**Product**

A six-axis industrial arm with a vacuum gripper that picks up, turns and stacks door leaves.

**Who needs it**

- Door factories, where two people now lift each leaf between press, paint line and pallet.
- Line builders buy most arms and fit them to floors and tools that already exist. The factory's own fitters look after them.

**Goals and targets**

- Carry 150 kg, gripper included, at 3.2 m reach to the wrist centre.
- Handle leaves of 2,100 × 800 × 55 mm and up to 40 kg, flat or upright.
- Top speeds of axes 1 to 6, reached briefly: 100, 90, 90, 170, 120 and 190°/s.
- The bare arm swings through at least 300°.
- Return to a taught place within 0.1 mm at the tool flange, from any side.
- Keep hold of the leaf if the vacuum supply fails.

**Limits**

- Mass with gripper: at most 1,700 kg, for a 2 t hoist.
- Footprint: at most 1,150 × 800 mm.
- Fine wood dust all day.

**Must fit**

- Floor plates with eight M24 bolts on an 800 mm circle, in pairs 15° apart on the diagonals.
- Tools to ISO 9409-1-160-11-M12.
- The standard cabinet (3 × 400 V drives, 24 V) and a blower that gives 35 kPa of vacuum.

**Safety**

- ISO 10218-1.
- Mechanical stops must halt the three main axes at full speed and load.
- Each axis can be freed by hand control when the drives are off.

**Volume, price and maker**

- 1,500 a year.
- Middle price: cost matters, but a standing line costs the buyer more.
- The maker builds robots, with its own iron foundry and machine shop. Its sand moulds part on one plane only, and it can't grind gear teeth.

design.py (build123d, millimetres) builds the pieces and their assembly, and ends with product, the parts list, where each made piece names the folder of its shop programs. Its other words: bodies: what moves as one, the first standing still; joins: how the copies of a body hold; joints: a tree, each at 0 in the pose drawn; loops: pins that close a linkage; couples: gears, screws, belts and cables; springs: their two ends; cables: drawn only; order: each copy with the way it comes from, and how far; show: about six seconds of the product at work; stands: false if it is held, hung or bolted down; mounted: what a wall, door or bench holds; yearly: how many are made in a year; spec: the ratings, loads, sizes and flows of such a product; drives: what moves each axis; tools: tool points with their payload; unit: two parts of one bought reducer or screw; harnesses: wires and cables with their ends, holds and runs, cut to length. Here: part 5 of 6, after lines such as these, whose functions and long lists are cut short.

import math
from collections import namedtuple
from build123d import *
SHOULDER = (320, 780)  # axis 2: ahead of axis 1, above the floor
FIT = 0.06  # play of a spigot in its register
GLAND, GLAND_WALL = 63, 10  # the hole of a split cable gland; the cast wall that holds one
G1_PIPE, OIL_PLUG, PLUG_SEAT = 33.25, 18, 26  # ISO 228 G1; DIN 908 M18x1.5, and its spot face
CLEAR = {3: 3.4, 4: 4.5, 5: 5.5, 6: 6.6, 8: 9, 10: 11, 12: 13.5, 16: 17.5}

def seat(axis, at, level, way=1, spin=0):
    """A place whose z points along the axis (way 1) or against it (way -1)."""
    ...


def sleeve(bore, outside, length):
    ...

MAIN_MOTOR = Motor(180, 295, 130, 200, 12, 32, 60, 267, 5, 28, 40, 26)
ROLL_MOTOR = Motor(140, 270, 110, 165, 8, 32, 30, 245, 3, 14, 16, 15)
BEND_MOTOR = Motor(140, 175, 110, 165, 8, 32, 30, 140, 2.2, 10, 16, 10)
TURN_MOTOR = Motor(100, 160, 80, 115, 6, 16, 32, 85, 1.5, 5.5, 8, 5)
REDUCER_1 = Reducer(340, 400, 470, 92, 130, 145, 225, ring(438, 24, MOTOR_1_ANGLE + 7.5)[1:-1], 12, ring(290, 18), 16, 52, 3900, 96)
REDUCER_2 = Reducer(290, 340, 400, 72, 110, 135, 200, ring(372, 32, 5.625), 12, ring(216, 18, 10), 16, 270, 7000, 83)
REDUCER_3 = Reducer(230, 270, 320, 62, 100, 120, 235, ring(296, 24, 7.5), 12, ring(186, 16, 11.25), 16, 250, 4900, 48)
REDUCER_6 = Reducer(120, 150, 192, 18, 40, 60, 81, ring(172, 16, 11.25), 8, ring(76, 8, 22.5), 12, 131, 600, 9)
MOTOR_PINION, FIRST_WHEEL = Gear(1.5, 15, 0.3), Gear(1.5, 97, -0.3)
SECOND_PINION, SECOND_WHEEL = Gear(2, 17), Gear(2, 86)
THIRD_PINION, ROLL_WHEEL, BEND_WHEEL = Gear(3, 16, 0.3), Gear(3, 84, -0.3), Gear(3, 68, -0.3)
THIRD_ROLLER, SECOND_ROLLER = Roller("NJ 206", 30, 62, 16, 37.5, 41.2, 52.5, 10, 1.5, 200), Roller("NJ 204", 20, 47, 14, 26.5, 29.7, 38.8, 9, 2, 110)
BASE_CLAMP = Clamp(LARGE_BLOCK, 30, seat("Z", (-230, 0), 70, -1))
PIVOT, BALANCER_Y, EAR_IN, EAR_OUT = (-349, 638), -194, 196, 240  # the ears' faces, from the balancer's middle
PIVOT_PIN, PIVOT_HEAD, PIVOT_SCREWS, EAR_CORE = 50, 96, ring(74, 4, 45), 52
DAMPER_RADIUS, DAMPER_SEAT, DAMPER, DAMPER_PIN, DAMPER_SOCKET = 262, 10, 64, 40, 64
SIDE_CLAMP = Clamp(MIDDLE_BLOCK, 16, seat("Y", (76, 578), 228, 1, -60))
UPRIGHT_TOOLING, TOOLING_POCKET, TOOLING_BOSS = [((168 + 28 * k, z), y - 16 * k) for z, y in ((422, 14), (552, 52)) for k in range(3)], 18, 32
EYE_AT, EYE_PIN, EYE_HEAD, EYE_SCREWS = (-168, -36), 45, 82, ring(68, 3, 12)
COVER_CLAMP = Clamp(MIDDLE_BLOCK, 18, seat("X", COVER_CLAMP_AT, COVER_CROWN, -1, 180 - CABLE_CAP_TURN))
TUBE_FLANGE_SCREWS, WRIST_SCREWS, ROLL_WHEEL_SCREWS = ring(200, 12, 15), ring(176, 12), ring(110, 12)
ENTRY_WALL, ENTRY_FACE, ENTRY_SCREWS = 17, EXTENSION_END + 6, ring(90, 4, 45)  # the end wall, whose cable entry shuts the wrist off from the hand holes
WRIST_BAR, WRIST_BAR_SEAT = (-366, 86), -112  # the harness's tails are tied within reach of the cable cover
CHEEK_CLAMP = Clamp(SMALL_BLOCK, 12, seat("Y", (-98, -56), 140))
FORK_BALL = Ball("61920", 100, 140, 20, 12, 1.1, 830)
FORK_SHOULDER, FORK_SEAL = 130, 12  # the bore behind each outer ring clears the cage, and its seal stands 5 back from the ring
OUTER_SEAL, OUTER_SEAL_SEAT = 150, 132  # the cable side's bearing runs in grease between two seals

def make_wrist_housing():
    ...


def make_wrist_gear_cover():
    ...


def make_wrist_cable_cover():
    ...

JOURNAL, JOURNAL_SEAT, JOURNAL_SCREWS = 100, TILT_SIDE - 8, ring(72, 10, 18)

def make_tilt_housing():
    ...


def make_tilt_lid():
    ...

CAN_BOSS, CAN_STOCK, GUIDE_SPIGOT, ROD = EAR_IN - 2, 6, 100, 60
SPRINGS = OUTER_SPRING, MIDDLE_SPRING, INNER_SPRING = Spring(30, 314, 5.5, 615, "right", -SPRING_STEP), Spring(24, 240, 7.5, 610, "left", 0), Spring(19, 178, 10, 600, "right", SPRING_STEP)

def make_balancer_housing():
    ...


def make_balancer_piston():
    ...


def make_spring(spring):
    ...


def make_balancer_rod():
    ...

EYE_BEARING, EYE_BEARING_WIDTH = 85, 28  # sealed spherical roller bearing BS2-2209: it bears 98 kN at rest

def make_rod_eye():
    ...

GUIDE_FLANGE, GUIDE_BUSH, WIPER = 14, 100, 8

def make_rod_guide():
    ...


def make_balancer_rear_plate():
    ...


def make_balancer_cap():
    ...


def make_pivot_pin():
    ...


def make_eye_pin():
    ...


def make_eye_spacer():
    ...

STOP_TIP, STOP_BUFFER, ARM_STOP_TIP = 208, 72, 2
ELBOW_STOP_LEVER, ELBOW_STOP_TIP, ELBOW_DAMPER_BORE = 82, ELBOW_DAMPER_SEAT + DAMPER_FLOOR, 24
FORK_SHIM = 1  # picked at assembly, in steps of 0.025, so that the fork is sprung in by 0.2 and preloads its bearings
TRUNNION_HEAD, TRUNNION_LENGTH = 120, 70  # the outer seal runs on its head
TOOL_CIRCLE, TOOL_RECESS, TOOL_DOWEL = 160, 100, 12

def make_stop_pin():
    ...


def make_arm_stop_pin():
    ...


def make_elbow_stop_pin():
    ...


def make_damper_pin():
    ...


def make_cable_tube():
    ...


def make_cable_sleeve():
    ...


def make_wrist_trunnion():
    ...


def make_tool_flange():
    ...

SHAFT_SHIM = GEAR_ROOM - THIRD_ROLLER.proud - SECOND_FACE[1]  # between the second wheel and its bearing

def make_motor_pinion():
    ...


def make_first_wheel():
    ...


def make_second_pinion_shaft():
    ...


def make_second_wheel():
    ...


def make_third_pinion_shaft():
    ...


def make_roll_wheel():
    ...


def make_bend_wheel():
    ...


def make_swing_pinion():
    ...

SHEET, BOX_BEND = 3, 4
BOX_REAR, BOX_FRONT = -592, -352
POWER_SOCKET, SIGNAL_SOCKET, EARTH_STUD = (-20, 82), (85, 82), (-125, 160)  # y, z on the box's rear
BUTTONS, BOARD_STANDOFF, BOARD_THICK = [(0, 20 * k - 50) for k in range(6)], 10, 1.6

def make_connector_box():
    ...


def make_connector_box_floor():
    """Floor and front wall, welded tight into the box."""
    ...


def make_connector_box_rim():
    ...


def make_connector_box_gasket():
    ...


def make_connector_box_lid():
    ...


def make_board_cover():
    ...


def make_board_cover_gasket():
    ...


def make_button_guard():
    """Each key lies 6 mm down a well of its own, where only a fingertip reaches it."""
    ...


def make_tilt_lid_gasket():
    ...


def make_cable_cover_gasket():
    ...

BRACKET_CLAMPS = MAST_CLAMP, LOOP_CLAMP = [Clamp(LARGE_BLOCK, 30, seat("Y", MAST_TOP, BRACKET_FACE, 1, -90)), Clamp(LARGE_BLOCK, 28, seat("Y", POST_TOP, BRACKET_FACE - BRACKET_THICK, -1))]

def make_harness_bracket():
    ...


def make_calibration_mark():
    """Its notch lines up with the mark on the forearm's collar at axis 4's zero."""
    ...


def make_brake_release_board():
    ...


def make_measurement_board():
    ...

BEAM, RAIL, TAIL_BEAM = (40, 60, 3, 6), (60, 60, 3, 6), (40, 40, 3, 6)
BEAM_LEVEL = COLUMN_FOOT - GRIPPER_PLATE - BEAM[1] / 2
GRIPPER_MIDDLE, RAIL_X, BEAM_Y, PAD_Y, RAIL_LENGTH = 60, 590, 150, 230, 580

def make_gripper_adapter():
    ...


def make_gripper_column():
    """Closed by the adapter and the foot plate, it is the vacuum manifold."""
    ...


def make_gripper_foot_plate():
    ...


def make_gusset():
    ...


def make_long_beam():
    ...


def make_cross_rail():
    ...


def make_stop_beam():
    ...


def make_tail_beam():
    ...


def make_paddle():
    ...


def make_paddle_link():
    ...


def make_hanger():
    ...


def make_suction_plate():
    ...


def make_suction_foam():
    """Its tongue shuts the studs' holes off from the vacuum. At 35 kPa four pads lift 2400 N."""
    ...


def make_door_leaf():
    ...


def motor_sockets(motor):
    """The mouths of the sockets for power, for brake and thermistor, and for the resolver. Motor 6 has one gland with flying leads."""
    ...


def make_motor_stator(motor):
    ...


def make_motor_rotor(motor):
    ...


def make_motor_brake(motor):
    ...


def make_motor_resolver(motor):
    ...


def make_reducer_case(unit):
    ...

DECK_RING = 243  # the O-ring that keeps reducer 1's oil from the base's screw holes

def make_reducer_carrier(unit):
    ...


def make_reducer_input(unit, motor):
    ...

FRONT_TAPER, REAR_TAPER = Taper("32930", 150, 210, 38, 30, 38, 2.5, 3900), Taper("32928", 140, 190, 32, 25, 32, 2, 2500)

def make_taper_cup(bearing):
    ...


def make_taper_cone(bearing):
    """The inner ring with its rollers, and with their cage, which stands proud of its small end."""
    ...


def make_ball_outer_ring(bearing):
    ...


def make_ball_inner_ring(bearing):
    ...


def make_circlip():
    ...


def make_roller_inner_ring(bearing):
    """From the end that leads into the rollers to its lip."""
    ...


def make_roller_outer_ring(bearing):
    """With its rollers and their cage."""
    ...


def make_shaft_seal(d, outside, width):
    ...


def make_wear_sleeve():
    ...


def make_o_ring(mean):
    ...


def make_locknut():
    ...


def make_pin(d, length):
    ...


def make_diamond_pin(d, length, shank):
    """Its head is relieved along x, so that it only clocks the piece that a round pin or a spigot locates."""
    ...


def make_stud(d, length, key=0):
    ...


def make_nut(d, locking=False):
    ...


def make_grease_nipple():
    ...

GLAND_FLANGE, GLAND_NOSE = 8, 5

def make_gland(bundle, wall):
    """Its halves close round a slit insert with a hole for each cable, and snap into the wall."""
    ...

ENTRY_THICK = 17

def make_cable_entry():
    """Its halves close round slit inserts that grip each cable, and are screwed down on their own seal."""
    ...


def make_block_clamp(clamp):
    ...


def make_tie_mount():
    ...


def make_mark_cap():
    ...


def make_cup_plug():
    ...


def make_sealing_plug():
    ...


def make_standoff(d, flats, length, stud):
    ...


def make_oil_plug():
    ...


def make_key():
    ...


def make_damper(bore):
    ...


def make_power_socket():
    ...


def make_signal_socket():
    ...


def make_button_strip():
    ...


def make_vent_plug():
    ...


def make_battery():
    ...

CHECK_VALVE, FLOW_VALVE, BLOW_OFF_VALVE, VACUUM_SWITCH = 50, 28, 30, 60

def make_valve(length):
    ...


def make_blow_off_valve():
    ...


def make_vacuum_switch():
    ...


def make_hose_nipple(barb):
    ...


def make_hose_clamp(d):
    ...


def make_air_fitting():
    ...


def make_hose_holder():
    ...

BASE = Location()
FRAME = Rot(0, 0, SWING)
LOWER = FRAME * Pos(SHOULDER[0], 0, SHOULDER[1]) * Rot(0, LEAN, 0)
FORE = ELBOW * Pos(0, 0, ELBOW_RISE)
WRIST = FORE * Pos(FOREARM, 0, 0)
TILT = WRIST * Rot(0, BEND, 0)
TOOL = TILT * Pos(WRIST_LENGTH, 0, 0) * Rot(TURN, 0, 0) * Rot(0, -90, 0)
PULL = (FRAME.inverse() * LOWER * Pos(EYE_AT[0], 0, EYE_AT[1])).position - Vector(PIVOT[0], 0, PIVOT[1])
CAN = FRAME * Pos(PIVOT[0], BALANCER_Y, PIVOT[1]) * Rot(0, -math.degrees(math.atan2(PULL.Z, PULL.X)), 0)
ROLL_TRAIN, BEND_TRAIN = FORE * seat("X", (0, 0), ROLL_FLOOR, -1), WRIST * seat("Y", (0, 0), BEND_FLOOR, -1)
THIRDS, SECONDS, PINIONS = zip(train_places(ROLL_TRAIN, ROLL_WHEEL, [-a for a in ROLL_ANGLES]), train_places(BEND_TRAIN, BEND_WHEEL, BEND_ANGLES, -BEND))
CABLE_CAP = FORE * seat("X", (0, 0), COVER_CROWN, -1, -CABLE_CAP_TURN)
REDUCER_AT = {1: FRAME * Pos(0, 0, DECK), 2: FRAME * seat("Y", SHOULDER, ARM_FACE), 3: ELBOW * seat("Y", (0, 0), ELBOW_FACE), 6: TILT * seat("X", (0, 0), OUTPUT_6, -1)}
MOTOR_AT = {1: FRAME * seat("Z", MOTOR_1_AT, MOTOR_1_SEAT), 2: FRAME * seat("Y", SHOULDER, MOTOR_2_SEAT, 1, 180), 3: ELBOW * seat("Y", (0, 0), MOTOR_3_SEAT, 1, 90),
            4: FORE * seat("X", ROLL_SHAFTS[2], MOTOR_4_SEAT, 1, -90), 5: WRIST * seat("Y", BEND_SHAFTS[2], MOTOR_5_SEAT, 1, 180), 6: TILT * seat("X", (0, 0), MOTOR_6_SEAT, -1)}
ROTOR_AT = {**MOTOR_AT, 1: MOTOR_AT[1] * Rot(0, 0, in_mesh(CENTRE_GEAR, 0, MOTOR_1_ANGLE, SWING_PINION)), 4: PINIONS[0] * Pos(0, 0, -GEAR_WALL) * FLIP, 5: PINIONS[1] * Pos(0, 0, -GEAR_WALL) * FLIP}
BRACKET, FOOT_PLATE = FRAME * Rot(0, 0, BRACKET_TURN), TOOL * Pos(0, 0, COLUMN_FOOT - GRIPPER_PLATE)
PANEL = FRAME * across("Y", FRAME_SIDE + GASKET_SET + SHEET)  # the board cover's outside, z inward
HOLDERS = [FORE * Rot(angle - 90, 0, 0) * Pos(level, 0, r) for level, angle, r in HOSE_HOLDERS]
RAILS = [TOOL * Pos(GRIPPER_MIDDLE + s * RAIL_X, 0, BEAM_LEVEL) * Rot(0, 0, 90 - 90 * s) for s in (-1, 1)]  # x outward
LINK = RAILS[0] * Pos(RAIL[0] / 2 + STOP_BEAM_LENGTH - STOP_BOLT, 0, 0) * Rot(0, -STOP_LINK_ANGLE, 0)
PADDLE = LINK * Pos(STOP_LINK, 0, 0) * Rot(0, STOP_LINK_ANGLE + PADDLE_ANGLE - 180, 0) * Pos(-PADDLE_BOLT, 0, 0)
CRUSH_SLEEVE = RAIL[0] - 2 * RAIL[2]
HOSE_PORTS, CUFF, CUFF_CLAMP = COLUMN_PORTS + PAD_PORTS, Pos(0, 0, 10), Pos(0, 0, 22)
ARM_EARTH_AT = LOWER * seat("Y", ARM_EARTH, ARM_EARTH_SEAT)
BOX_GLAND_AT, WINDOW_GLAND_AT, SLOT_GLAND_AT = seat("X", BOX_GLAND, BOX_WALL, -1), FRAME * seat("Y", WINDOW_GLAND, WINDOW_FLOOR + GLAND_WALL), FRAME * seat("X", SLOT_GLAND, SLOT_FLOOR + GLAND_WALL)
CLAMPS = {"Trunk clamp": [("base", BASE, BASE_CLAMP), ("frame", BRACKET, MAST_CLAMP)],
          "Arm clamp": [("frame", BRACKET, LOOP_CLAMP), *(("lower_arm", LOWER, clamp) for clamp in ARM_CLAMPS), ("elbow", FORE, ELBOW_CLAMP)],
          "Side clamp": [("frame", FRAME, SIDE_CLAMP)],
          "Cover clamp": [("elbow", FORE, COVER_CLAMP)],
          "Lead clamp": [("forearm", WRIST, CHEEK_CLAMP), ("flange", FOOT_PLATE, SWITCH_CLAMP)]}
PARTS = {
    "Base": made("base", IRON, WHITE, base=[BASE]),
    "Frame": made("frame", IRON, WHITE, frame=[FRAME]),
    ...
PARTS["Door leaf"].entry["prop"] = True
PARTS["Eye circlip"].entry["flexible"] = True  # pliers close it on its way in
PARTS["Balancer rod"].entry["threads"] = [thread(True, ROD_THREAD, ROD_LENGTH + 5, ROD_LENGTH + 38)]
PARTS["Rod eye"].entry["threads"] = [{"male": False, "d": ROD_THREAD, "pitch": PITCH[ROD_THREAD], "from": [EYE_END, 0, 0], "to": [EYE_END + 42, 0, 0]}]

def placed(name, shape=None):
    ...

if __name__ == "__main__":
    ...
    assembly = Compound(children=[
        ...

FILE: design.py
        *placed("Wrist housing", make_wrist_housing()),  # Wrist housing
        *placed("Wrist gear cover", make_wrist_gear_cover()),  # Wrist gear cover
        *placed("Wrist cable cover", make_wrist_cable_cover()),  # Wrist cable cover
        *placed("Cable cover gasket", make_cable_cover_gasket()),  # Cable cover gasket
        *placed("Tilt housing", make_tilt_housing()),  # Tilt housing
        *placed("Tilt lid", make_tilt_lid()),  # Tilt lid
        *placed("Tilt lid gasket", make_tilt_lid_gasket()),  # Tilt lid gasket
        *placed("Wrist trunnion", make_wrist_trunnion()),  # Wrist trunnion
        *placed("Tool flange", make_tool_flange()),  # Tool flange
        *placed("Cable tube", make_cable_tube()),  # Cable tube
        *placed("Cable sleeve", make_cable_sleeve()),  # Cable sleeve
        *placed("Stop pin", make_stop_pin()),  # Stop pin
        *placed("Arm stop pin", make_arm_stop_pin()),  # Arm stop pin
        *placed("Elbow stop pin", make_elbow_stop_pin()),  # Elbow stop pin
        *placed("Harness bracket", make_harness_bracket()),  # Harness bracket
        *placed("Damper pin", make_damper_pin()),  # Damper pin
        *placed("Connector box", make_connector_box()),  # Connector box
        *placed("Connector box floor", make_connector_box_floor()),  # Connector box floor
        *placed("Connector box rim", make_connector_box_rim()),  # Connector box rim
        *placed("Connector box gasket", make_connector_box_gasket()),  # Connector box gasket
        *placed("Connector box lid", make_connector_box_lid()),  # Connector box lid
        *placed("Board cover", make_board_cover()),  # Board cover
        *placed("Board cover gasket", make_board_cover_gasket()),  # Board cover gasket
        *placed("Button guard", make_button_guard()),  # Button guard
        *placed("Calibration mark", make_calibration_mark()),  # Calibration mark
        *placed("Brake release board", make_brake_release_board()),  # Brake release board
        *placed("Measurement board", make_measurement_board()),  # Measurement board
        *placed("Balancer housing", make_balancer_housing()),  # Balancer housing
        *placed("Balancer rear plate", make_balancer_rear_plate()),  # Balancer rear plate
        *placed("Balancer cap", make_balancer_cap()),  # Balancer cap
        *placed("Rod guide", make_rod_guide()),  # Rod guide
        *placed("Outer spring", make_spring(OUTER_SPRING)),  # Outer spring
        *placed("Middle spring", make_spring(MIDDLE_SPRING)),  # Middle spring
        *placed("Inner spring", make_spring(INNER_SPRING)),  # Inner spring
        *placed("Balancer piston", make_balancer_piston()),  # Balancer piston
        *placed("Balancer rod", make_balancer_rod()),  # Balancer rod
        *placed("Rod eye", make_rod_eye()),  # Rod eye
        *placed("Pivot pin", make_pivot_pin()),  # Pivot pin

        *placed("Eye pin", make_eye_pin()),  # Eye pin
        *placed("Eye spacer", make_eye_spacer()),  # Eye spacer
        *placed("Pivot bush", sleeve(PIVOT_PIN, PIVOT_PIN + 10, 26)),  # Pivot bush
        *placed("Guide bush", sleeve(ROD + FIT, 70, GUIDE_BUSH)),  # Guide bush
        *placed("Rod wiper", make_shaft_seal(ROD, 80, WIPER)),  # Rod wiper
        *placed("Eye bearing outer ring", sleeve(74.06, EYE_BEARING, EYE_BEARING_WIDTH)),  # Eye bearing outer ring
        *placed("Eye bearing inner ring", sleeve(EYE_PIN, 74, EYE_BEARING_WIDTH)),  # Eye bearing inner ring
        *placed("Eye circlip", make_circlip()),  # Eye circlip
        *placed("Grease nipple", make_grease_nipple()),  # Grease nipple
        *placed("Main motor stator", make_motor_stator(MAIN_MOTOR)),  # Main motor stator
        *placed("Main motor rotor", make_motor_rotor(MAIN_MOTOR)),  # Main motor rotor
        *placed("Main motor brake", make_motor_brake(MAIN_MOTOR)),  # Main motor brake
        *placed("Main motor resolver", make_motor_resolver(MAIN_MOTOR)),  # Main motor resolver
        *placed("Roll motor stator", make_motor_stator(ROLL_MOTOR)),  # Roll motor stator
        *placed("Roll motor rotor", make_motor_rotor(ROLL_MOTOR)),  # Roll motor rotor
        *placed("Roll motor brake", make_motor_brake(ROLL_MOTOR)),  # Roll motor brake
        *placed("Roll motor resolver", make_motor_resolver(ROLL_MOTOR)),  # Roll motor resolver
        *placed("Bend motor stator", make_motor_stator(BEND_MOTOR)),  # Bend motor stator
        *placed("Bend motor rotor", make_motor_rotor(BEND_MOTOR)),  # Bend motor rotor
        *placed("Bend motor brake", make_motor_brake(BEND_MOTOR)),  # Bend motor brake
        *placed("Bend motor resolver", make_motor_resolver(BEND_MOTOR)),  # Bend motor resolver
        *placed("Turn motor stator", make_motor_stator(TURN_MOTOR)),  # Turn motor stator
        *placed("Turn motor rotor", make_motor_rotor(TURN_MOTOR)),  # Turn motor rotor
        *placed("Turn motor brake", make_motor_brake(TURN_MOTOR)),  # Turn motor brake
        *placed("Turn motor resolver", make_motor_resolver(TURN_MOTOR)),  # Turn motor resolver
        *placed("Reducer 1 case", make_reducer_case(REDUCER_1)),  # Reducer 1 case
        *placed("Reducer 1 carrier", make_reducer_carrier(REDUCER_1)),  # Reducer 1 carrier
        *placed("Reducer 1 input gear", make_reducer_input(REDUCER_1, MAIN_MOTOR)),  # Reducer 1 input gear
        *placed("Reducer 1 O-ring", make_o_ring(REDUCER_1.case + 7)),  # Reducer 1 O-ring
        *placed("Reducer 2 case", make_reducer_case(REDUCER_2)),  # Reducer 2 case
        *placed("Reducer 2 carrier", make_reducer_carrier(REDUCER_2)),  # Reducer 2 carrier
        *placed("Reducer 2 input gear", make_reducer_input(REDUCER_2, MAIN_MOTOR)),  # Reducer 2 input gear
        *placed("Reducer 2 O-ring", make_o_ring(REDUCER_2.case + 7)),  # Reducer 2 O-ring
        *placed("Reducer 3 case", make_reducer_case(REDUCER_3)),  # Reducer 3 case
        *placed("Reducer 3 carrier", make_reducer_carrier(REDUCER_3)),  # Reducer 3 carrier
        *placed("Reducer 3 input gear", make_reducer_input(REDUCER_3, MAIN_MOTOR)),  # Reducer 3 input gear
        *placed("Reducer 3 O-ring", make_o_ring(REDUCER_3.case + 7)),  # Reducer 3 O-ring
        *placed("Reducer 6 case", make_reducer_case(REDUCER_6)),  # Reducer 6 case
        *placed("Reducer 6 carrier", make_reducer_carrier(REDUCER_6)),  # Reducer 6 carrier
        *placed("Reducer 6 input gear", make_reducer_input(REDUCER_6, TURN_MOTOR)),  # Reducer 6 input gear
        *placed("Reducer 6 O-ring", make_o_ring(REDUCER_6.case + 7)),  # Reducer 6 O-ring
        *placed("Deck O-ring", make_o_ring(DECK_RING)),  # Deck O-ring
        *placed("Main motor O-ring", make_o_ring(140)),  # Main motor O-ring
        *placed("Wrist motor O-ring", make_o_ring(120)),  # Wrist motor O-ring
        *placed("Turn motor O-ring", make_o_ring(90)),  # Turn motor O-ring
        *placed("Swing pinion", make_swing_pinion()),  # Swing pinion
        *placed("Motor pinion", make_motor_pinion()),  # Motor pinion
        *placed("First wheel", make_first_wheel()),  # First wheel
        *placed("Second pinion shaft", make_second_pinion_shaft()),  # Second pinion shaft
        *placed("Second wheel", make_second_wheel()),  # Second wheel
        *placed("Third pinion shaft", make_third_pinion_shaft()),  # Third pinion shaft
        *placed("Roll wheel", make_roll_wheel()),  # Roll wheel
        *placed("Bend wheel", make_bend_wheel()),  # Bend wheel
        *placed("Key", make_key()),  # Key
        *placed("Cross pin", make_pin(5, 30)),  # Cross pin
        *placed("Pinion set screw", make_stud(8, 10, 4)),  # Pinion set screw
        *placed("Front roll bearing outer ring", make_taper_cup(FRONT_TAPER)),  # Front roll bearing outer ring
        *placed("Front roll bearing inner ring", make_taper_cone(FRONT_TAPER)),  # Front roll bearing inner ring
        *placed("Rear roll bearing outer ring", make_taper_cup(REAR_TAPER)),  # Rear roll bearing outer ring
        *placed("Rear roll bearing inner ring", make_taper_cone(REAR_TAPER)),  # Rear roll bearing inner ring
        *placed("Fork bearing outer ring", make_ball_outer_ring(FORK_BALL)),  # Fork bearing outer ring
        *placed("Fork bearing inner ring", make_ball_inner_ring(FORK_BALL)),  # Fork bearing inner ring
        *placed("Third shaft bearing outer ring", make_roller_outer_ring(THIRD_ROLLER)),  # Third shaft bearing outer ring
        *placed("Third shaft bearing inner ring", make_roller_inner_ring(THIRD_ROLLER)),  # Third shaft bearing inner ring
        *placed("Second shaft bearing outer ring", make_roller_outer_ring(SECOND_ROLLER)),  # Second shaft bearing outer ring
        *placed("Second shaft bearing inner ring", make_roller_inner_ring(SECOND_ROLLER)),  # Second shaft bearing inner ring
        *placed("Fork shim", sleeve(JOURNAL + 0.2, TRUNNION_HEAD, FORK_SHIM)),  # Fork shim
        *placed("Shaft shim", sleeve(30.1, 42, SHAFT_SHIM)),  # Shaft shim
        *placed("Locknut", make_locknut()),  # Locknut
        *placed("Cable tube seal", make_shaft_seal(110, 130, 12)),  # Cable tube seal
        *placed("Nose seal", make_shaft_seal(190, 220, 15)),  # Nose seal
        *placed("Wear sleeve", make_wear_sleeve()),  # Wear sleeve
        *placed("Sleeve seal", make_shaft_seal(90, 110, 12)),  # Sleeve seal
        *placed("Fork seal", make_shaft_seal(JOURNAL, FORK_SHOULDER, FORK_SEAL)),  # Fork seal
        *placed("Trunnion seal", make_shaft_seal(TRUNNION_HEAD, OUTER_SEAL, FORK_SEAL)),  # Trunnion seal
        *placed("Oil plug", make_oil_plug()),  # Oil plug
        *placed("Drain plug", make_stud(OIL_PLUG, 10, 8)),  # Drain plug
        *placed("Cup plug", make_cup_plug()),  # Cup plug
        *placed("Cover dowel", make_pin(8, 20)),  # Cover dowel
        *placed("Cover diamond pin", make_diamond_pin(8, 20, 12)),  # Cover diamond pin
        *placed("Flange diamond pin", make_diamond_pin(8, 20, 12)),  # Flange diamond pin
        *placed("Stop pin buffer", sleeve(30, 48, STOP_BUFFER)),  # Stop pin buffer
        *placed("Stop pin set screw", make_stud(8, 25, 4)),  # Stop pin set screw
        *placed("Arm stop screw"),  # Arm stop screw
        *placed("Damper", make_damper(DAMPER_PIN)),  # Damper
        *placed("Elbow damper", make_damper(ELBOW_DAMPER_BORE)),  # Elbow damper
        *placed("Power socket", make_power_socket()),  # Power socket
        *placed("Signal socket", make_signal_socket()),  # Signal socket
        *placed("Battery", make_battery()),  # Battery
        *placed("Button strip", make_button_strip()),  # Button strip
        *placed("Vent plug", make_vent_plug()),  # Vent plug
        *placed("Board standoff", make_standoff(3, 5.5, BOARD_STANDOFF, 3)),  # Board standoff
        *placed("Trunk clamp", make_block_clamp(BASE_CLAMP)),  # Trunk clamp
        *placed("Trunk clamp screw"),  # Trunk clamp screw
        *placed("Arm clamp", make_block_clamp(LOOP_CLAMP)),  # Arm clamp
        *placed("Arm clamp screw"),  # Arm clamp screw
        *placed("Side clamp", make_block_clamp(SIDE_CLAMP)),  # Side clamp
        *placed("Side clamp screw"),  # Side clamp screw
        *placed("Cover clamp", make_block_clamp(COVER_CLAMP)),  # Cover clamp
        *placed("Cover clamp screw"),  # Cover clamp screw
        *placed("Lead clamp", make_block_clamp(CHEEK_CLAMP)),  # Lead clamp
        *placed("Lead clamp screw"),  # Lead clamp screw
        *placed("Bracket screw"),  # Bracket screw
        *placed("Tie bar", make_pin(10, 100)),  # Tie bar
        *placed("Box gland", make_gland(36, SHEET)),  # Box gland
        *placed("Window gland", make_gland(34, GLAND_WALL)),  # Window gland
        *placed("Slot gland", make_gland(28, GLAND_WALL)),  # Slot gland
        *placed("Cable entry", make_cable_entry()),  # Cable entry
        *placed("Cable entry screw"),  # Cable entry screw
        *placed("Zero mark cap", make_mark_cap()),  # Zero mark cap
        *placed("Sealing plug", make_sealing_plug()),  # Sealing plug
        *placed("Hose holder", make_hose_holder()),  # Hose holder
        *placed("Reducer output screw"),  # Reducer output screw
        *placed("Reducer case screw"),  # Reducer case screw
        *placed("Reducer 6 screw"),  # Reducer 6 screw
        *placed("Tool flange screw"),  # Tool flange screw
        *placed("Main motor screw"),  # Main motor screw
        *placed("Wrist motor screw"),  # Wrist motor screw
        *placed("Turn motor screw"),  # Turn motor screw
        *placed("Roll wheel screw"),  # Roll wheel screw
        *placed("Bend wheel screw"),  # Bend wheel screw
        *placed("Trunnion screw"),  # Trunnion screw
        *placed("Forearm screw"),  # Forearm screw
        *placed("Wrist screw"),  # Wrist screw
        *placed("Gear cover screw"),  # Gear cover screw
        *placed("Cable cover screw"),  # Cable cover screw
        *placed("Lid screw"),  # Lid screw
        *placed("Tilt lid screw"),  # Tilt lid screw
        *placed("Box screw"),  # Box screw
        *placed("Mark screw, thread lock"),  # Mark screw, thread lock
        *placed("Socket screw"),  # Socket screw
        *placed("Socket nut", make_nut(4, True)),  # Socket nut
        *placed("Earth stud"),  # Earth stud
        *placed("Earth nut", make_nut(6)),  # Earth nut
        *placed("Earth screw"),  # Earth screw
        *placed("Guard screw"),  # Guard screw
        *placed("Battery screw"),  # Battery screw
        *placed("Board screw"),  # Board screw
        *placed("Pin screw"),  # Pin screw
        *placed("Guide screw"),  # Guide screw
        *placed("Piston screw"),  # Piston screw
        *placed("Rear plate screw"),  # Rear plate screw
        *placed("Cap screw"),  # Cap screw
        *placed("Cable cap washer", sleeve(6.4, 12, 1.6)),  # Cable cap washer
        *placed("Cable cap screw"),  # Cable cap screw
        *placed("Gripper adapter", make_gripper_adapter()),  # Gripper adapter
        *placed("Gripper column", make_gripper_column()),  # Gripper column
        *placed("Gripper foot plate", make_gripper_foot_plate()),  # Gripper foot plate
        *placed("Gusset", make_gusset()),  # Gusset
        *placed("Long beam", make_long_beam()),  # Long beam
        *placed("Cross rail", make_cross_rail()),  # Cross rail
        *placed("Stop beam", make_stop_beam()),  # Stop beam
        *placed("Tail beam", make_tail_beam()),  # Tail beam
        *placed("Hanger", make_hanger()),  # Hanger
        *placed("Paddle link", make_paddle_link()),  # Paddle link
        *placed("Paddle", make_paddle()),  # Paddle
        *placed("Suction plate", make_suction_plate()),  # Suction plate
        *placed("Suction foam", make_suction_foam()),  # Suction foam
        *placed("Pad stud", make_stud(12, 210)),  # Pad stud
        *placed("Pad nut", make_nut(12)),  # Pad nut
        *placed("Paddle bolt"),  # Paddle bolt
        *placed("Crush sleeve", sleeve(CLEAR[10], 20, CRUSH_SLEEVE)),  # Crush sleeve
        *placed("Paddle nut", make_nut(10, True)),  # Paddle nut
        *placed("Hose nipple", make_hose_nipple(32)),  # Hose nipple
        *placed("Main hose nipple", make_hose_nipple(40)),  # Main hose nipple
        *placed("Hose cuff", sleeve(31.6, 38, 35)),  # Hose cuff
        *placed("Main hose cuff", sleeve(39.6, 50, 35)),  # Main hose cuff
        *placed("Hose clip", make_hose_clamp(38)),  # Hose clip
        *placed("Main hose clip", make_hose_clamp(50)),  # Main hose clip
        *placed("Air fitting", make_air_fitting()),  # Air fitting
        *placed("Blow-off valve", make_blow_off_valve()),  # Blow-off valve
        *placed("Check valve", make_valve(CHECK_VALVE)),  # Check valve
        *placed("Flow valve", make_valve(FLOW_VALVE)),  # Flow valve
        *placed("Vacuum switch", make_vacuum_switch()),  # Vacuum switch
        *placed("Tie mount", make_tie_mount()),  # Tie mount
        *placed("Tool dowel", make_diamond_pin(TOOL_DOWEL, 24, 14)),  # Tool dowel
        *placed("Gripper screw"),  # Gripper screw
        *placed("Door leaf", make_door_leaf()),  # Door leaf
    ])


# ---------------------------------------------------------------- Joints and order of assembly
def copies(name, first=1, last=None):
    return [f"{name}-{k}" for k in range(first, (last or sum(map(len, PARTS[name].places.values()))) + 1)]


def bodies():
    members = {}
    for name, item in PARTS.items():
        for copy, body in zip(copies(name), [body for body, places in item.places.items() for _ in places]):
            members.setdefault(body, []).append(copy)
    return members


def at(frame, *place):
    return [round(v, 4) for v in (frame * Pos(*place or (0, 0, 0))).position]


def way(frame, *direction):
    return [round(v, 7) for v in ((frame * Pos(*direction)).position - frame.position).normalized()]


X, Y, Z, BACK, RIGHT, DOWN = (1, 0, 0), (0, 1, 0), (0, 0, 1), (-1, 0, 0), (0, -1, 0), (0, 0, -1)


def hinge(name, on, moves, frame, axis, limits=None, pose=0):
    joint = {"name": name, "type": "hinge", "on": on, "moves": moves, "at": at(frame), "axis": way(frame, *axis)}
    return joint | {"range": [limit - pose for limit in limits]} if limits else joint


def put(frame, direction, travel, *steps):
    """Steps that all come from one side; each is a copy or a list of copies."""
    return [{"put": [step] if isinstance(step, str) else step, "from": way(frame, *direction), "travel": travel} for step in steps]


def between_flanges(names, places, back):
    """Screws that come in from the side, then along the forearm."""
    turn = Location((0, 0, 0), FORE.orientation)
    return [{"put": [name], "path": [at(turn, back, 0, 0), at(turn, 0, y, z)]} for name, (y, z) in zip(names, places)]


def group(name, first, *steps):
    return [{"group": name, "steps": [{"put": [first] if isinstance(first, str) else first}, *(step for run in steps for step in run)]}]


def motor(title, k=1):
    return [f"{title} motor {part}-{k}" for part in ("stator", "rotor", "brake", "resolver")]


def reducer(axis):
    return [f"Reducer {axis} {part}-1" for part in ("case", "carrier", "input gear")]


def bearing(title, k=1):
    return [f"{title} bearing outer ring-{k}", f"{title} bearing inner ring-{k}"]


def sealed_reducer(axis):
    return group(f"reducer {axis}", reducer(axis), put(REDUCER_AT[axis], Z, 160, f"Reducer {axis} O-ring-1"))


def sealed_motor(axis, title, k, ring_copy, *more):
    return group(f"motor {axis}", motor(title, k), put(MOTOR_AT[axis], DOWN, 80, ring_copy), *more)


def clamp_on(name, k=1, travel=50):
    _, link, clamp = CLAMPS[name][k - 1]
    return put(link * clamp.seat, Z, travel, f"{name}-{k}", copies(f"{name} screw", 2 * k - 1, 2 * k))


def outer_rings(k):
    return [f"{shaft} shaft bearing outer ring-{k}" for shaft in ("Second", "Third")]


def gear_cover(k, cover, floor):
    """It takes its bearings' outer rings on the bench, and then only slides over the inner rings and the dowels."""
    return [*group(f"gear cover {k}", cover, put(floor, DOWN, 60, outer_rings(2 * k))), *put(floor, Z, 160, f"@gear cover {k}")]


def spur_train(k, title, floor):
    """Motor and shafts of the roll (1) or bend (2) train, after its output wheel. Each shaft takes its wheel and both inner rings on the bench."""
    axis, second, third = k + 3, f"second shaft {k}", f"third shaft {k}"
    return [*sealed_motor(axis, title, 1, f"Wrist motor O-ring-{k}", put(floor, Z, 60, f"Motor pinion-{k}"), put(PINIONS[k - 1], X, 120, f"Cross pin-{k}")),
            *put(floor, DOWN, 450, f"@motor {axis}", copies("Wrist motor screw", 4 * k - 3, 4 * k)),
            *group(second, f"Second pinion shaft-{k}", put(SECONDS[k - 1], X, 30, f"Key-{k}"), put(floor, DOWN, 60, f"First wheel-{k}", f"Second shaft bearing inner ring-{2 * k - 1}"),
                   put(floor, Z, 60, f"Second shaft bearing inner ring-{2 * k}")),
            *group(third, f"Third pinion shaft-{k}", put(THIRDS[k - 1], X, 30, f"Key-{k + 2}"), put(floor, Z, 60, f"Second wheel-{k}", f"Shaft shim-{k}", f"Third shaft bearing inner ring-{2 * k}"),
                   put(floor, DOWN, 60, f"Third shaft bearing inner ring-{2 * k - 1}")),
            *put(floor, Z, 200, "@" + second, "@" + third, f"Cover dowel-{k}", f"Cover diamond pin-{k}")]


FRAME_PLUGS, THROAT_PLUGS = copies("Sealing plug", 1, len(UPRIGHT_TOOLING)), copies("Sealing plug", len(UPRIGHT_TOOLING) + 1)
ORDER = [
    {"put": ["Base-1"]},
    *group("turntable", "Frame-1", sealed_reducer(1), put(FRAME, DOWN, 250, "Cable tube seal-1", "@reducer 1", copies("Reducer case screw", 1, 22), "Deck O-ring-1"),
           group("stop", "Stop pin-1", put(FRAME, DOWN, 90, "Stop pin buffer-1")), put(FRAME, DOWN, 260, "@stop"), put(FRAME, X, 60, "Stop pin set screw-1"), put(FRAME, Y, 20, "Zero mark cap-1")),
    *put(BASE, Z, 300, "@turntable"),
    *put(BASE, DOWN, 420, copies("Reducer output screw", 1, 18), "Cable tube-1"),
    *put(BASE, Y, 40, "Drain plug-1"),
    *sealed_motor(1, "Main", 1, "Main motor O-ring-1", put(FRAME, DOWN, 80, "Swing pinion-1"), put(ROTOR_AT[1], X, 120, "Pinion set screw-1")),
    *put(FRAME, Z, 400, "@motor 1", copies("Main motor screw", 1, 4)),
    *put(FRAME, Z, 40, copies("Oil plug", 1, 2), "Harness bracket-1", copies("Bracket screw")),
    *sealed_reducer(2),
    *put(FRAME, RIGHT, 30, FRAME_PLUGS),
    *put(FRAME, RIGHT, 300, "@reducer 2", copies("Reducer case screw", 23, 54), copies("Damper pin", 1, 2), copies("Damper", 1, 2)),
    *sealed_motor(2, "Main", 2, "Main motor O-ring-2"),
    *put(FRAME, Y, 350, copies("Oil plug", 3, 4), "@motor 2", copies("Main motor screw", 5, 8)),
    *group("lower arm", "Lower arm-1", group("elbow stop", "Elbow stop pin-1", put(LOWER, Y, 60, "Elbow damper-1")), put(LOWER, Y, 240, "Arm stop pin-1", "@elbow stop"),
           put(LOWER, RIGHT, 60, "Arm stop screw-1")),
    *put(FRAME, RIGHT, 300, "@lower arm", copies("Reducer output screw", 19, 36)),
    *group("balancer", "Balancer housing-1", put(CAN, RIGHT, 50, "Pivot bush-1"), put(CAN, Y, 50, "Pivot bush-2"),
           put(CAN, X, 220, "Rod guide-1", copies("Guide screw"), "Guide bush-1", "Rod wiper-1"),
           group("plunger", "Balancer rod-1", put(CAN, BACK, 80, "Balancer piston-1", copies("Piston screw"))),
           put(CAN, BACK, 700, "Outer spring-1", "Middle spring-1", "Inner spring-1", "@plunger", "Balancer rear plate-1", copies("Rear plate screw"), "Balancer cap-1", copies("Cap screw")),
           put(CAN, X, 80, "Rod eye-1"), put(CAN, RIGHT, 80, bearing("Eye"), "Eye circlip-1"), put(CAN, Y, 40, "Eye spacer-1")),
    *put(CAN, BACK, 800, "@balancer"),
    *put(FRAME, RIGHT, 180, "Pivot pin-1", copies("Pin screw", 1, 4), "Eye pin-1", copies("Pin screw", 9, 11), ["Grease nipple-1", "Grease nipple-3"]),
    *put(FRAME, Y, 100, "Pivot pin-2", copies("Pin screw", 5, 8), "Grease nipple-2"),
    *group("upper arm", "Elbow housing-1", group("tube", "Forearm tube-1", put(FORE, BACK, 430, "Wear sleeve-1")), put(FORE, X, 450, bearing("Front roll"), "Nose seal-1", "@tube"),
           put(FORE, BACK, 160, bearing("Rear roll"), "Locknut-1", outer_rings(1), "Roll wheel-1", copies("Roll wheel screw"), "Cable sleeve-1"),
           spur_train(1, "Roll", ROLL_TRAIN), gear_cover(1, "Elbow cover-1", ROLL_TRAIN),
           put(FORE, BACK, 160, copies("Gear cover screw", 1, 14), "Sleeve seal-1", copies("Oil plug", 6, 7)),
           sealed_reducer(3), put(FORE, RIGHT, 200, "@reducer 3", copies("Reducer case screw", 55)),
           sealed_motor(3, "Main", 3, "Main motor O-ring-3"), put(FORE, Y, 400, "@motor 3", copies("Main motor screw", 9)),
           put(FORE, DOWN, 40, "Oil plug-5"), put(FORE, Z, 40, "Calibration mark-1", copies("Mark screw, thread lock"))),
    *put(FORE, Y, 200, "@upper arm"),
    *put(FORE, RIGHT, 200, copies("Reducer output screw", 37)),
    *put(FORE, X, 60, "Flange diamond pin-1", "Forearm extension-1"),
    *between_flanges(copies("Forearm screw"), TUBE_FLANGE_SCREWS, 50),
    *group("box", "Connector box-1", put(BASE, DOWN, 200, "Connector box floor-1"), put(BASE, Z, 30, "Connector box rim-1")),
    *put(BASE, BACK, 80, "@box", "Power socket-1", "Signal socket-1", copies("Socket screw"), "Earth stud-1"),
    *[{"put": nuts, "path": [[60, 0, 0], [0, 0, 160]]} for nuts in (copies("Socket nut"), ["Earth nut-1"], ["Earth nut-2"])],
    *put(BASE, Y, 30, copies("Box screw", 1, 2)), *put(BASE, RIGHT, 30, copies("Box screw", 3, 4)),
    *put(BASE, BACK, 30, "Box gland-1"), *put(FRAME, Y, 200, "Window gland-1"), {"put": ["Slot gland-1"], "path": [at(FRAME, 110, 0, 0), at(FRAME, 0, 140, 0)]}, *put(LOWER, Y, 30, "Earth screw-1"),
    *clamp_on("Trunk clamp", 1, 90), *clamp_on("Side clamp"), *clamp_on("Arm clamp", 1),
    *[{"put": names, "path": [at(BRACKET, 0, 55, 0), at(BRACKET, -50, 0, 45), [0, 0, 400]]} for names in (["Trunk clamp-2"], copies("Trunk clamp screw", 3))],
    {"put": ["Arm clamp-2"], "path": [at(Location((0, 0, 0), LOWER.orientation), *move) for move in ((0, 4, 0), (0, 0, -80), (-30, -40, 0), (0, 0, -140), (0, -160, 0))]},  # through the hub
    *put(LOWER, Y, 130, copies("Arm clamp screw", 3, 4)),
    *clamp_on("Arm clamp", 3), *clamp_on("Arm clamp", 4), *clamp_on("Cover clamp"),
    *put(FORE, X, 40, "Cable entry-1", copies("Cable entry screw")),
    *group("wrist", "Wrist housing-1", put(WRIST, RIGHT, 120, "Fork seal-1", outer_rings(3), copies("Cup plug")), put(WRIST, Y, 120, "Fork seal-2"),
           put(WRIST, X, 30, THROAT_PLUGS),
           group("tilt unit", "Tilt housing-1", sealed_reducer(6), put(TILT, X, 100, "@reducer 6", copies("Reducer 6 screw"), "Tool flange-1", copies("Tool flange screw")),
                 sealed_motor(6, "Turn", 1, "Turn motor O-ring-1"), put(TILT, BACK, 240, "@motor 6", copies("Turn motor screw"), "Tilt lid gasket-1", "Tilt lid-1", copies("Tilt lid screw"))),
           group("bend wheel", "Bend wheel-1", put(WRIST, Y, 80, bearing("Fork"))), group("trunnion", "Wrist trunnion-1", put(WRIST, RIGHT, 80, "Fork shim-1", bearing("Fork", 2))),
           put(TILT, X, 320, "@tilt unit"), put(WRIST, RIGHT, 160, "@bend wheel", copies("Bend wheel screw")), put(WRIST, Y, 120, "@trunnion", copies("Trunnion screw"), "Trunnion seal-1"),
           spur_train(2, "Bend", BEND_TRAIN), gear_cover(2, "Wrist gear cover-1", BEND_TRAIN), put(WRIST, RIGHT, 80, copies("Gear cover screw", 15), copies("Oil plug", 8, 9)),
           put(WRIST, DOWN, 120, "Tie bar-1"), clamp_on("Lead clamp", 1), put(WRIST, BACK, 30, "Flange diamond pin-2")),
    *put(FORE, X, 60, "@wrist"),
    *between_flanges(copies("Wrist screw"), WRIST_SCREWS, -50),
    *put(HOLDERS[0], Z, 40, "Hose holder-1"), *put(HOLDERS[1], Z, 40, "Hose holder-2"),
    *group("board unit", "Board cover-1", put(PANEL, DOWN, 30, "Button strip-1", "Button guard-1", copies("Guard screw"), copies("Vent plug")),
           put(PANEL, Z, 60, copies("Board standoff"), "Brake release board-1", "Measurement board-1", copies("Board screw"), "Battery-1", copies("Battery screw"))),
    *put(FRAME, Y, 80, "Board cover gasket-1", "@board unit", copies("Lid screw", 1, 8)),
    *put(FORE, BACK, 80, "Cable cap-1", copies("Cable cap washer"), copies("Cable cap screw")),
    *put(WRIST, Y, 100, "Cable cover gasket-1", "Wrist cable cover-1", copies("Cable cover screw")),
    *put(BASE, Z, 30, "Connector box gasket-1", "Connector box lid-1", copies("Lid screw", 9)),
    *group("gripper", "Gripper adapter-1", put(TOOL, DOWN, 60, "Gripper column-1", "Gripper foot plate-1", copies("Long beam")),
           put(TOOL, X, 60, copies("Gusset", 1, 2), "Cross rail-2", "Tail beam-1"), put(TOOL, BACK, 60, copies("Gusset", 3, 4), "Cross rail-1", "Stop beam-1"), put(TOOL, Z, 40, copies("Hanger")),
           *[group(f"pad {k}", f"Suction plate-{k}", put(TOOL, DOWN, 30, f"Suction foam-{k}"),
                   put(TOOL, Z, 220, f"Flow valve-{k}", f"Hose nipple-{k + 4}", f"Vacuum switch-{k}", copies("Pad stud", 2 * k - 1, 2 * k), copies("Pad nut", 2 * k - 1, 2 * k), copies("Pad nut", 2 * k + 7, 2 * k + 8)))
             + put(TOOL, DOWN, 120, f"@pad {k}") for k in (1, 2, 3, 4)],
           put(TOOL, Z, 40, copies("Pad nut", 17)),
           put(RAILS[0], X, 60, "Crush sleeve-1"), group("paddle", "Paddle-1", put(PADDLE, X, 100, "Crush sleeve-2")),
           put(LINK, Y, 120, "Paddle link-1", copies("Paddle bolt")), put(LINK, RIGHT, 120, "@paddle", "Paddle link-2", copies("Paddle nut")),
           put(TOOL, BACK, 40, copies("Hose nipple", 1, 2)), put(TOOL, X, 40, copies("Hose nipple", 3, 4))),
    *put(TOOL, DOWN, 60, "Tool dowel-1", "@gripper", copies("Gripper screw"), copies("Tie mount")),
    *put(TOOL, Y, 40, "Check valve-1", "Blow-off valve-1", "Air fitting-1", "Main hose nipple-1", "Main hose cuff-1", "Main hose clip-1"), *clamp_on("Lead clamp", 2),
    *[step for k, port in enumerate(HOSE_PORTS, 1) for step in put(port, Z, 40, f"Hose cuff-{k}", f"Hose clip-{k}")],
    *put(TOOL, DOWN, 40, "Door leaf-1"),
]


def joined(how, *pairs):
    return [[a, b, how] for first, b in pairs for a in ([first] if isinstance(first, str) else first)]


# Anaerobic sealant lies on the faces of both gear covers and of both output wheels, under their screws' heads, and on plugs and hose nipples; it holds nothing, so it is no join here
JOINS = [
    *joined("press", (["Cable tube seal-1", "Zero mark cap-1", *FRAME_PLUGS], "Frame-1"), ("Stop pin buffer-1", "Stop pin-1"), (copies("Pivot bush"), "Balancer housing-1"),
            ("Elbow damper-1", "Elbow stop pin-1"), (["Guide bush-1", "Rod wiper-1"], "Rod guide-1"), ("Eye bearing outer ring-1", "Rod eye-1"), ("Eye bearing inner ring-1", "Eye pin-1"),
            (["Front roll bearing outer ring-1", "Rear roll bearing outer ring-1", "Nose seal-1", "Cover dowel-1", "Cover diamond pin-1"], "Elbow housing-1"),
            (["Front roll bearing inner ring-1", "Rear roll bearing inner ring-1", "Wear sleeve-1"], "Forearm tube-1"), ("Sleeve seal-1", "Elbow cover-1"),
            ([*copies("Fork seal"), *copies("Fork bearing outer ring"), "Cover dowel-2", "Cover diamond pin-2", *copies("Cup plug")], "Wrist housing-1"),
            ("Fork bearing inner ring-1", "Bend wheel-1"), ("Fork bearing inner ring-2", "Wrist trunnion-1"),
            ("Motor pinion-1", "Roll motor rotor-1"), ("Motor pinion-2", "Bend motor rotor-1"), ("Tool dowel-1", "Tool flange-1"),
            ("Flange diamond pin-1", "Forearm tube-1"), (["Flange diamond pin-2", "Tie bar-1", "Trunnion seal-1", *THROAT_PLUGS], "Wrist housing-1"),
            *[pair for k in (1, 2) for pair in ((f"First wheel-{k}", f"Second pinion shaft-{k}"), (f"Second wheel-{k}", f"Third pinion shaft-{k}"), (f"Cross pin-{k}", f"Motor pinion-{k}"))],
            *[(f"{shaft} shaft bearing inner ring-{k}", f"{shaft} pinion shaft-{(k + 1) // 2}") for shaft in ("Second", "Third") for k in (1, 2, 3, 4)],
            *[(outer_rings(k), seat_of) for k, seat_of in enumerate(("Elbow housing-1", "Elbow cover-1", "Wrist housing-1", "Wrist gear cover-1"), 1)]),
    # MAG fillet welds
    *joined("weld", (["Connector box floor-1", "Connector box rim-1"], "Connector box-1"), ("Connector box rim-1", "Connector box floor-1")),
    *joined("weld", (["Gripper adapter-1", "Gripper foot plate-1", *copies("Gusset")], "Gripper column-1"), ([*copies("Long beam"), *copies("Gusset")], "Gripper foot plate-1"),
            ([*copies("Long beam"), "Stop beam-1", *copies("Hanger", 1, 2)], "Cross rail-1"), ([*copies("Long beam"), "Tail beam-1", *copies("Hanger", 3)], "Cross rail-2")),
    *joined("glue", ("Button strip-1", "Board cover-1"), *zip(copies("Suction foam"), copies("Suction plate")), *zip(copies("Damper"), copies("Damper pin")),
            (copies("Tie mount", 1, 2), "Cross rail-1"), (copies("Tie mount", 3), "Cross rail-2")),
    # Retaining compound, which also seals the two cable tubes against the oil
    *joined("glue", ("Cable tube-1", "Base-1"), ("Cable sleeve-1", "Roll wheel-1"), (copies("Damper pin", 1, 2), "Frame-1"), ("Elbow stop pin-1", "Lower arm-1")),
    *joined("snap", ("Eye circlip-1", "Rod eye-1"), (copies("Vent plug"), "Board cover-1"), ("Box gland-1", "Connector box floor-1"), (["Window gland-1", "Slot gland-1"], "Frame-1")),
    *joined("clamp", *[pair for hose in ("Hose", "Main hose") for a, b in (("clip", "cuff"), ("cuff", "nipple")) for pair in zip(copies(f"{hose} {a}"), copies(f"{hose} {b}"))]),
]


def spur_couples(k, title, axis, wheel, output):
    return [{"follows": f"{title} third shaft", "drive": axis, "ratio": wheel.teeth / THIRD_PINION.teeth, "between": [f"Third pinion shaft-{k}", output]},
            {"follows": f"{title} second shaft", "drive": f"{title} third shaft", "ratio": -SECOND_WHEEL.teeth / SECOND_PINION.teeth, "between": [f"Second pinion shaft-{k}", f"Second wheel-{k}"]},
            {"follows": f"rotor {k + 3}", "drive": f"{title} second shaft", "ratio": -FIRST_WHEEL.teeth / MOTOR_PINION.teeth, "between": [f"Motor pinion-{k}", f"First wheel-{k}"]}]


def rod_travel(lean):
    eye = (Pos(SHOULDER[0], 0, SHOULDER[1]) * Rot(0, lean, 0) * Pos(EYE_AT[0], 0, EYE_AT[1])).position
    return round(math.dist((eye.X, eye.Z), PIVOT) - PULL.length)

# ---------------------------------------------------------------- Wiring
# The cabinet holds the drives, the contactors and the stop circuit; on a stop the drives hold the arm until the brakes have closed.
# Rails: 3 x 400 V from one drive a motor, with MOTOR_AMPS at rated torque and 2.5 times that for a second, by the power socket;
#   24 V 4.5 A from the brake contactor and 24 V 1 A for the release keys, backed by a buffer battery at the cabinet, by the power socket, with a fuse for each brake on the brake release board;
#   24 V 0.4 A for the measurement board, by the signal socket; 3.6 V from the battery for the turn counter; 24 V for the four vacuum switches, by the dress pack.
# Each motor has three leads, each with its own plug: power from the power socket, brake and thermistor from J2 of the brake release board,
#   resolver from J2 (axes 1 to 3) or J3 (axes 4 to 6) of the measurement board. The six thermistors lie in one loop to the cabinet.
# Each phase is a screened core of its own, so that no cable is over 6.2 across and all bear 320 degrees a metre each way. They lie loose
#   along axis 1, which asks 170 degrees of 0.54 m, and along axis 4, which asks 300 of 1.35 m.
# Earth: each motor's PE wire earths the casting that it sits on, and the lower arm has a wire of its own; the box has a stud, and bare faces join it to the base.
#   Power screens end on the plugs' shells, resolver screens by their drain wires on the measurement board.
MOTORS = {1: MAIN_MOTOR, 2: MAIN_MOTOR, 3: MAIN_MOTOR, 4: ROLL_MOTOR, 5: BEND_MOTOR, 6: TURN_MOTOR}
MOTOR_AMPS, BRAKE_AMPS = (12, 17, 13, 6, 4.5, 3.5), (0.9, 0.9, 0.9, 0.6, 0.6, 0.45)
MOTOR_CORES = (4, 4, 4, 1, 1, 1)  # mm2; each motor is wound for its axis's top speed
PLUG_EXITS = {1: way(FRAME, *DOWN), 2: way(FRAME, *RIGHT), 3: way(FORE, *BACK), 5: way(WRIST, *X)}
LEADS = ("power", "brake", "resolver")
WRIST_PLUGS = [WRIST * seat("X", place, -222) for place in ((141, -48), (134, -74), (156, -70))]  # where motor 6's leads meet the arm harness, under the cable cover


def motor_plugs(axis, title, k):
    exit = {"exit": PLUG_EXITS[axis]} if axis in PLUG_EXITS else {}
    return {f"{lead} {axis}": {"on": f"{title} motor stator-{k}", "by": plug, "at": at(MOTOR_AT[axis] * mouth), "out": way(MOTOR_AT[axis] * mouth, *Z), "keyed": "by the length of its branch"} | exit
            for lead, plug, mouth in zip(LEADS, ("M23 6", "M12 4", "M12 8"), motor_sockets(MOTORS[axis]))}


def wrist_plugs(direction, other):
    return {f"{lead} 6": {"body": "forearm", "by": plug, "at": at(place), "out": way(place, *direction), "mates": f"{other}.{lead} 6", "keyed": "by the length of its branch"}
            for lead, plug, place in zip(LEADS, ("M17 4", "M12 4", "M12 8"), WRIST_PLUGS)}


def cable(kind, start, end, *cores):
    return {"kind": kind, "from": start, "to": end, "cores": [[net, str(a), str(b), colour, amps] for net, a, b, colour, amps in cores]}


def motor_cores(axis):
    """For each lead: net, pin at the supply's end, pin at the motor, colour, amps."""
    power, brake, signal = 4 * axis - 4, 2 * axis - 1, 4 * ((axis - 1) % 3)
    amps, coil = MOTOR_AMPS[axis - 1], BRAKE_AMPS[axis - 1]
    windings = zip((f"EXC{1 + (axis > 3)}", "GND", f"SIN{axis}", "GND", f"COS{axis}", "GND", "GND"), (1, 13, 2, 14, 3, 15, 16), ("white", "brown", "green", "yellow", "grey", "pink", "black"))
    return ([*((f"{phase}{axis}", power + k, k, colour, amps) for k, (phase, colour) in enumerate(zip("UVW", ("brown", "black", "grey")), 1)), ("PE", power + 4, 4, "green-yellow", 0)],
            [(f"BRK{axis}", brake, 1, "red", coil), ("GND", brake + 12, 2, "black", coil), (f"PTC{axis - 1}", brake + 1, 3, "white", 0.01), (f"PTC{axis}", brake + 13, 4, "blue", 0.01)],
            [(net, signal + pin, k, colour, 0.05) for k, (net, pin, colour) in enumerate(windings, 1)])


def motor_cables(axis, starts, mm2, brake):
    (*phases, _), *signals = motor_cores(axis)
    kinds = f"4x{brake} robot cable", "7x0.14 screened twisted-pair robot cable"
    return [*(cable(f"1x{mm2} screened robot cable", starts[0], f"power {axis}", phase) for phase in phases),
            *(cable(kind, start, f"{lead} {axis}", *cores) for kind, start, lead, cores in zip(kinds, starts[1:], LEADS[1:], signals))]


def fork(frame, place, direction):
    return {"at": at(frame, *place), "along": way(frame, *direction)}


def tie(post, frame, place, direction):
    return {"tie": post} | fork(frame, place, direction)


def clamped(name, k=1):
    _, link, clamp = CLAMPS[name][k - 1]
    return {"by": f"{name}-{k}", "after": f"{name}-{k}"} | fork(link * clamp.seat, (0, 0, clamp.block.height / 2), X)


def with_wrist(ends):
    return {name: end | {"after": "@wrist"} for name, end in ends.items()}


def gland(copy, place, wall):
    return {"by": copy, "after": copy} | fork(place, (0, 0, (GLAND_FLANGE - wall - GLAND_NOSE) / 2), Z)


def tails(start, axis, lengths, *places):
    power, *signals = ([start, length, *places, f"{lead} {axis}"] for lead, length in zip(LEADS, lengths))
    return [{"via": power, "cover": "braid"} if lengths[0] > 150 else power, *signals]


def led(frame, *places):
    return [at(frame, *place) for place in places]


def tied(*via):
    return {"via": via, "cover": "ties"}


def sleeved(*via):
    return {"via": via, "cover": "grey braid"}


ARM_HARNESS = {
    "name": "Arm harness",
    "after": "Box screw-4",  # its board plugs go in later, before the board cover closes
    "ends": {"power": {"on": "Connector box-1", "drawn": "Power socket-1", "by": "heavy-duty 32", "at": [BOX_REAR - SHEET + 16, *POWER_SOCKET], "out": X, "amps": 25, "mm2": 4},
             "signal": {"on": "Connector box-1", "drawn": "Signal socket-1", "by": "M23 12", "at": [BOX_REAR - SHEET + 16, *SIGNAL_SOCKET], "out": X},
             "arm earth": {"on": "Lower arm-1", "by": "ring M6", "at": at(ARM_EARTH_AT), "out": way(LOWER, -1, 0, -1), "row": way(LOWER, *Y)},
             **{name: {"board": "Brake release board-1", "ref": ref} for name, ref in (("brake supply", "J1"), ("brakes", "J2"))},
             **{name: {"board": "Measurement board-1", "ref": ref, "keyed": "by labels"} for name, ref in (("serial", "J1"), ("resolvers 1-3", "J2"), ("resolvers 4-6", "J3"))},
             **{name: plug for axis, unit in enumerate((("Main", 1), ("Main", 2), ("Main", 3), ("Roll", 1)), 1) for name, plug in motor_plugs(axis, *unit).items()},
             **with_wrist(motor_plugs(5, "Bend", 1) | wrist_plugs(DOWN, "Wrist leads"))},
    "holds": {"box gland": gland("Box gland-1", BOX_GLAND_AT, SHEET),
              "base clamp": clamped("Trunk clamp", 1),
              "mast clamp": clamped("Trunk clamp", 2),
              "frame fork": fork(BRACKET, (104, -14, 585), DOWN),
              "window gland": gland("Window gland-1", WINDOW_GLAND_AT, GLAND_WALL),
              "slot gland": gland("Slot gland-1", SLOT_GLAND_AT, GLAND_WALL),
              "side clamp": clamped("Side clamp"),
              **{f"{name} clamp": clamped("Arm clamp", k) for k, name in enumerate(("loop", "hub", "window", "elbow"), 1)},
              "elbow fork": fork(FORE, (-124, 90, -292), (0, 1, -0.1)),
              "cover clamp": clamped("Cover clamp"),
              "cable entry": {"by": "Cable entry-1", "after": "Cable entry-1"} | fork(FORE, (ENTRY_FACE + ENTRY_THICK / 2, 0, 0), X),
              **with_wrist({"wrist tie": tie("Tie bar-1", WRIST, (WRIST_BAR[0] - 10, WRIST_BAR[1] + 13, -52), (1, 0.8, 0))})},
    "runs": [["power", 190, "box gland"], ["signal", 215, "box gland"],
             ["box gland", 180, "base clamp", 815, *led(BASE, (-130, 0, 46), (-30, 0, 80), (0, 0, 180), (0, 0, 380)), "mast clamp"],
             tied("mast clamp", 275, *led(BRACKET, (52, 0, 725), (104, -14, 660)), "frame fork"),
             tied("frame fork", 205, "window gland"),
             *[["window gland", length, plug] for plug, length in (("brake supply", 175), ("brakes", 195), ("serial", 170), ("resolvers 1-3", 170), ("resolvers 4-6", 185))],
             ["window gland", 185, "slot gland"],
             *tails("slot gland", 1, (225, 240, 240), *led(FRAME, (0, 156, 528))),
             tied("slot gland", 375, *led(FRAME, (-5, 162, 485), (-50, 215, 475), (5, 255, 492)), "side clamp"),
             *tails("side clamp", 2, (320, 310, 355)),
             tied("frame fork", 160, "loop clamp"),
             sleeved("loop clamp", 905, *led(FRAME, (250, -140, 476), (315, -215, 478), (365, -315, 555), (370, -338, 675), (355, -280, 760)), *led(LOWER, (70, -180, 110)), "hub clamp"),
             tied("hub clamp", 475, *led(LOWER, (10, -128, 495), (0, -88, 625)), "window clamp"),
             ["window clamp", 120, "arm earth"],
             sleeved("window clamp", 940, *led(LOWER, (-35, -135, 890), (-245, -100, 1020)), "elbow clamp"),
             ["elbow clamp", 125, "elbow fork"],
             *tails("elbow fork", 3, (245, 265, 230)),
             *tails("elbow fork", 4, (450, 480, 480), *led(FORE, (-75, 165, -325), (40, 190, -335), (122, 205, -265))),
             sleeved("elbow fork", 395, *led(FORE, (-185, 195, -285), (-250, 210, -180)), "cover clamp",
                     1600, *led(CABLE_CAP, (84, 0, 28), (20, 0, 16), (-12, 0, -50)), *led(FORE, (400, 0, 0), (950, 0, 0)), "cable entry"),
             ["cable entry", 160, "wrist tie"],
             *tails("wrist tie", 5, (275, 265, 270), *led(WRIST, (-300, 138, -56), (-245, 132, -20))),
             *tails("wrist tie", 6, (115, 130, 140))],
    "cables": [*(lead for axis in MOTORS for lead in motor_cables(axis, ("power", "brakes", "resolvers 1-3" if axis < 4 else "resolvers 4-6"), MOTOR_CORES[axis - 1], 0.5)),
               cable("3x0.75 robot cable", "power", "brake supply", ("BRAKE", 26, 3, "orange", 4.4), ("GND", 27, 4, "black", 2.2), ("GND", 28, 6, "black", 2.2)),
               cable("3x0.75 robot cable", "power", "brake supply", ("VIN", 25, 1, "red", 1), ("PTC0", 29, 2, "white", 0.01), ("PTC6", 30, 5, "blue", 0.01)),
               cable("4x0.25 screened twisted-pair robot cable", "signal", "serial", ("VIN", 1, 1, "red", 0.4), ("GND", 2, 2, "black", 0.4), ("RS485_A", 3, 3, "green", 0.05), ("RS485_B", 4, 4, "yellow", 0.05))],
    "wires": [*(["PE", f"power.{4 * axis}", f"power {axis}.4", f"{MOTOR_CORES[axis - 1]} mm2 flex green-yellow"] for axis in MOTORS),
              ["PE", "power.31", "arm earth.1", "4 mm2 flex green-yellow"]],
}


def flying(cables):
    """Numbers the cores in a row where they leave a unit."""
    for pin, core in enumerate((core for lead in cables for core in lead["cores"]), 2):
        core[1] = str(pin)
    return cables


# Motor 6's leads leave its gland through the trunnion and lie in a loose coil round axis 5, which winds and unwinds as the wrist bends.
# The screens of its phases and of its resolver's twisted pairs run on through the plugs' shells into the motor.
WRIST_LEADS = {
    "name": "Wrist leads",
    "after": "Tie bar-1",
    "ends": {"motor": {"on": "Turn motor stator-1", "by": "lead", "at": at(MOTOR_AT[6] * motor_sockets(TURN_MOTOR)[0]), "out": way(TILT, *Y), "row": way(TILT, *X), "pitch": 1},
             **wrist_plugs(Z, "Arm harness")},
    "holds": {"cheek clamp": clamped("Lead clamp", 1)},
    "runs": [["motor", 875, *led(WRIST, (0, 130, 0), (-16, 172, 16), (-10, 184, 58), (36, 182, 64), (72, 176, 16), (54, 168, -50), (-10, 158, -68)), "cheek clamp"],
             *tails("cheek clamp", 6, (80, 95, 90))],
    "cables": flying(motor_cables(6, ["motor"] * 3, 0.75, 0.25)),
    "wires": [["PE", "motor.1", "power 6.4", "0.75 mm2 flex green-yellow"]],
}
# The switches' cables run under the cross rails and behind the far long beam, and go on together in the dress pack.
SWITCH_TAIL = TOOL * seat("Y", (0, -172), 200)
BEAM_TIES, BEAM_BACK, RAIL_UNDER = ((-420, -270), (540, 340, 140, -140)), BEAM_Y + BEAM[0] / 2 + 5, BEAM_LEVEL - RAIL[1] / 2 - 3
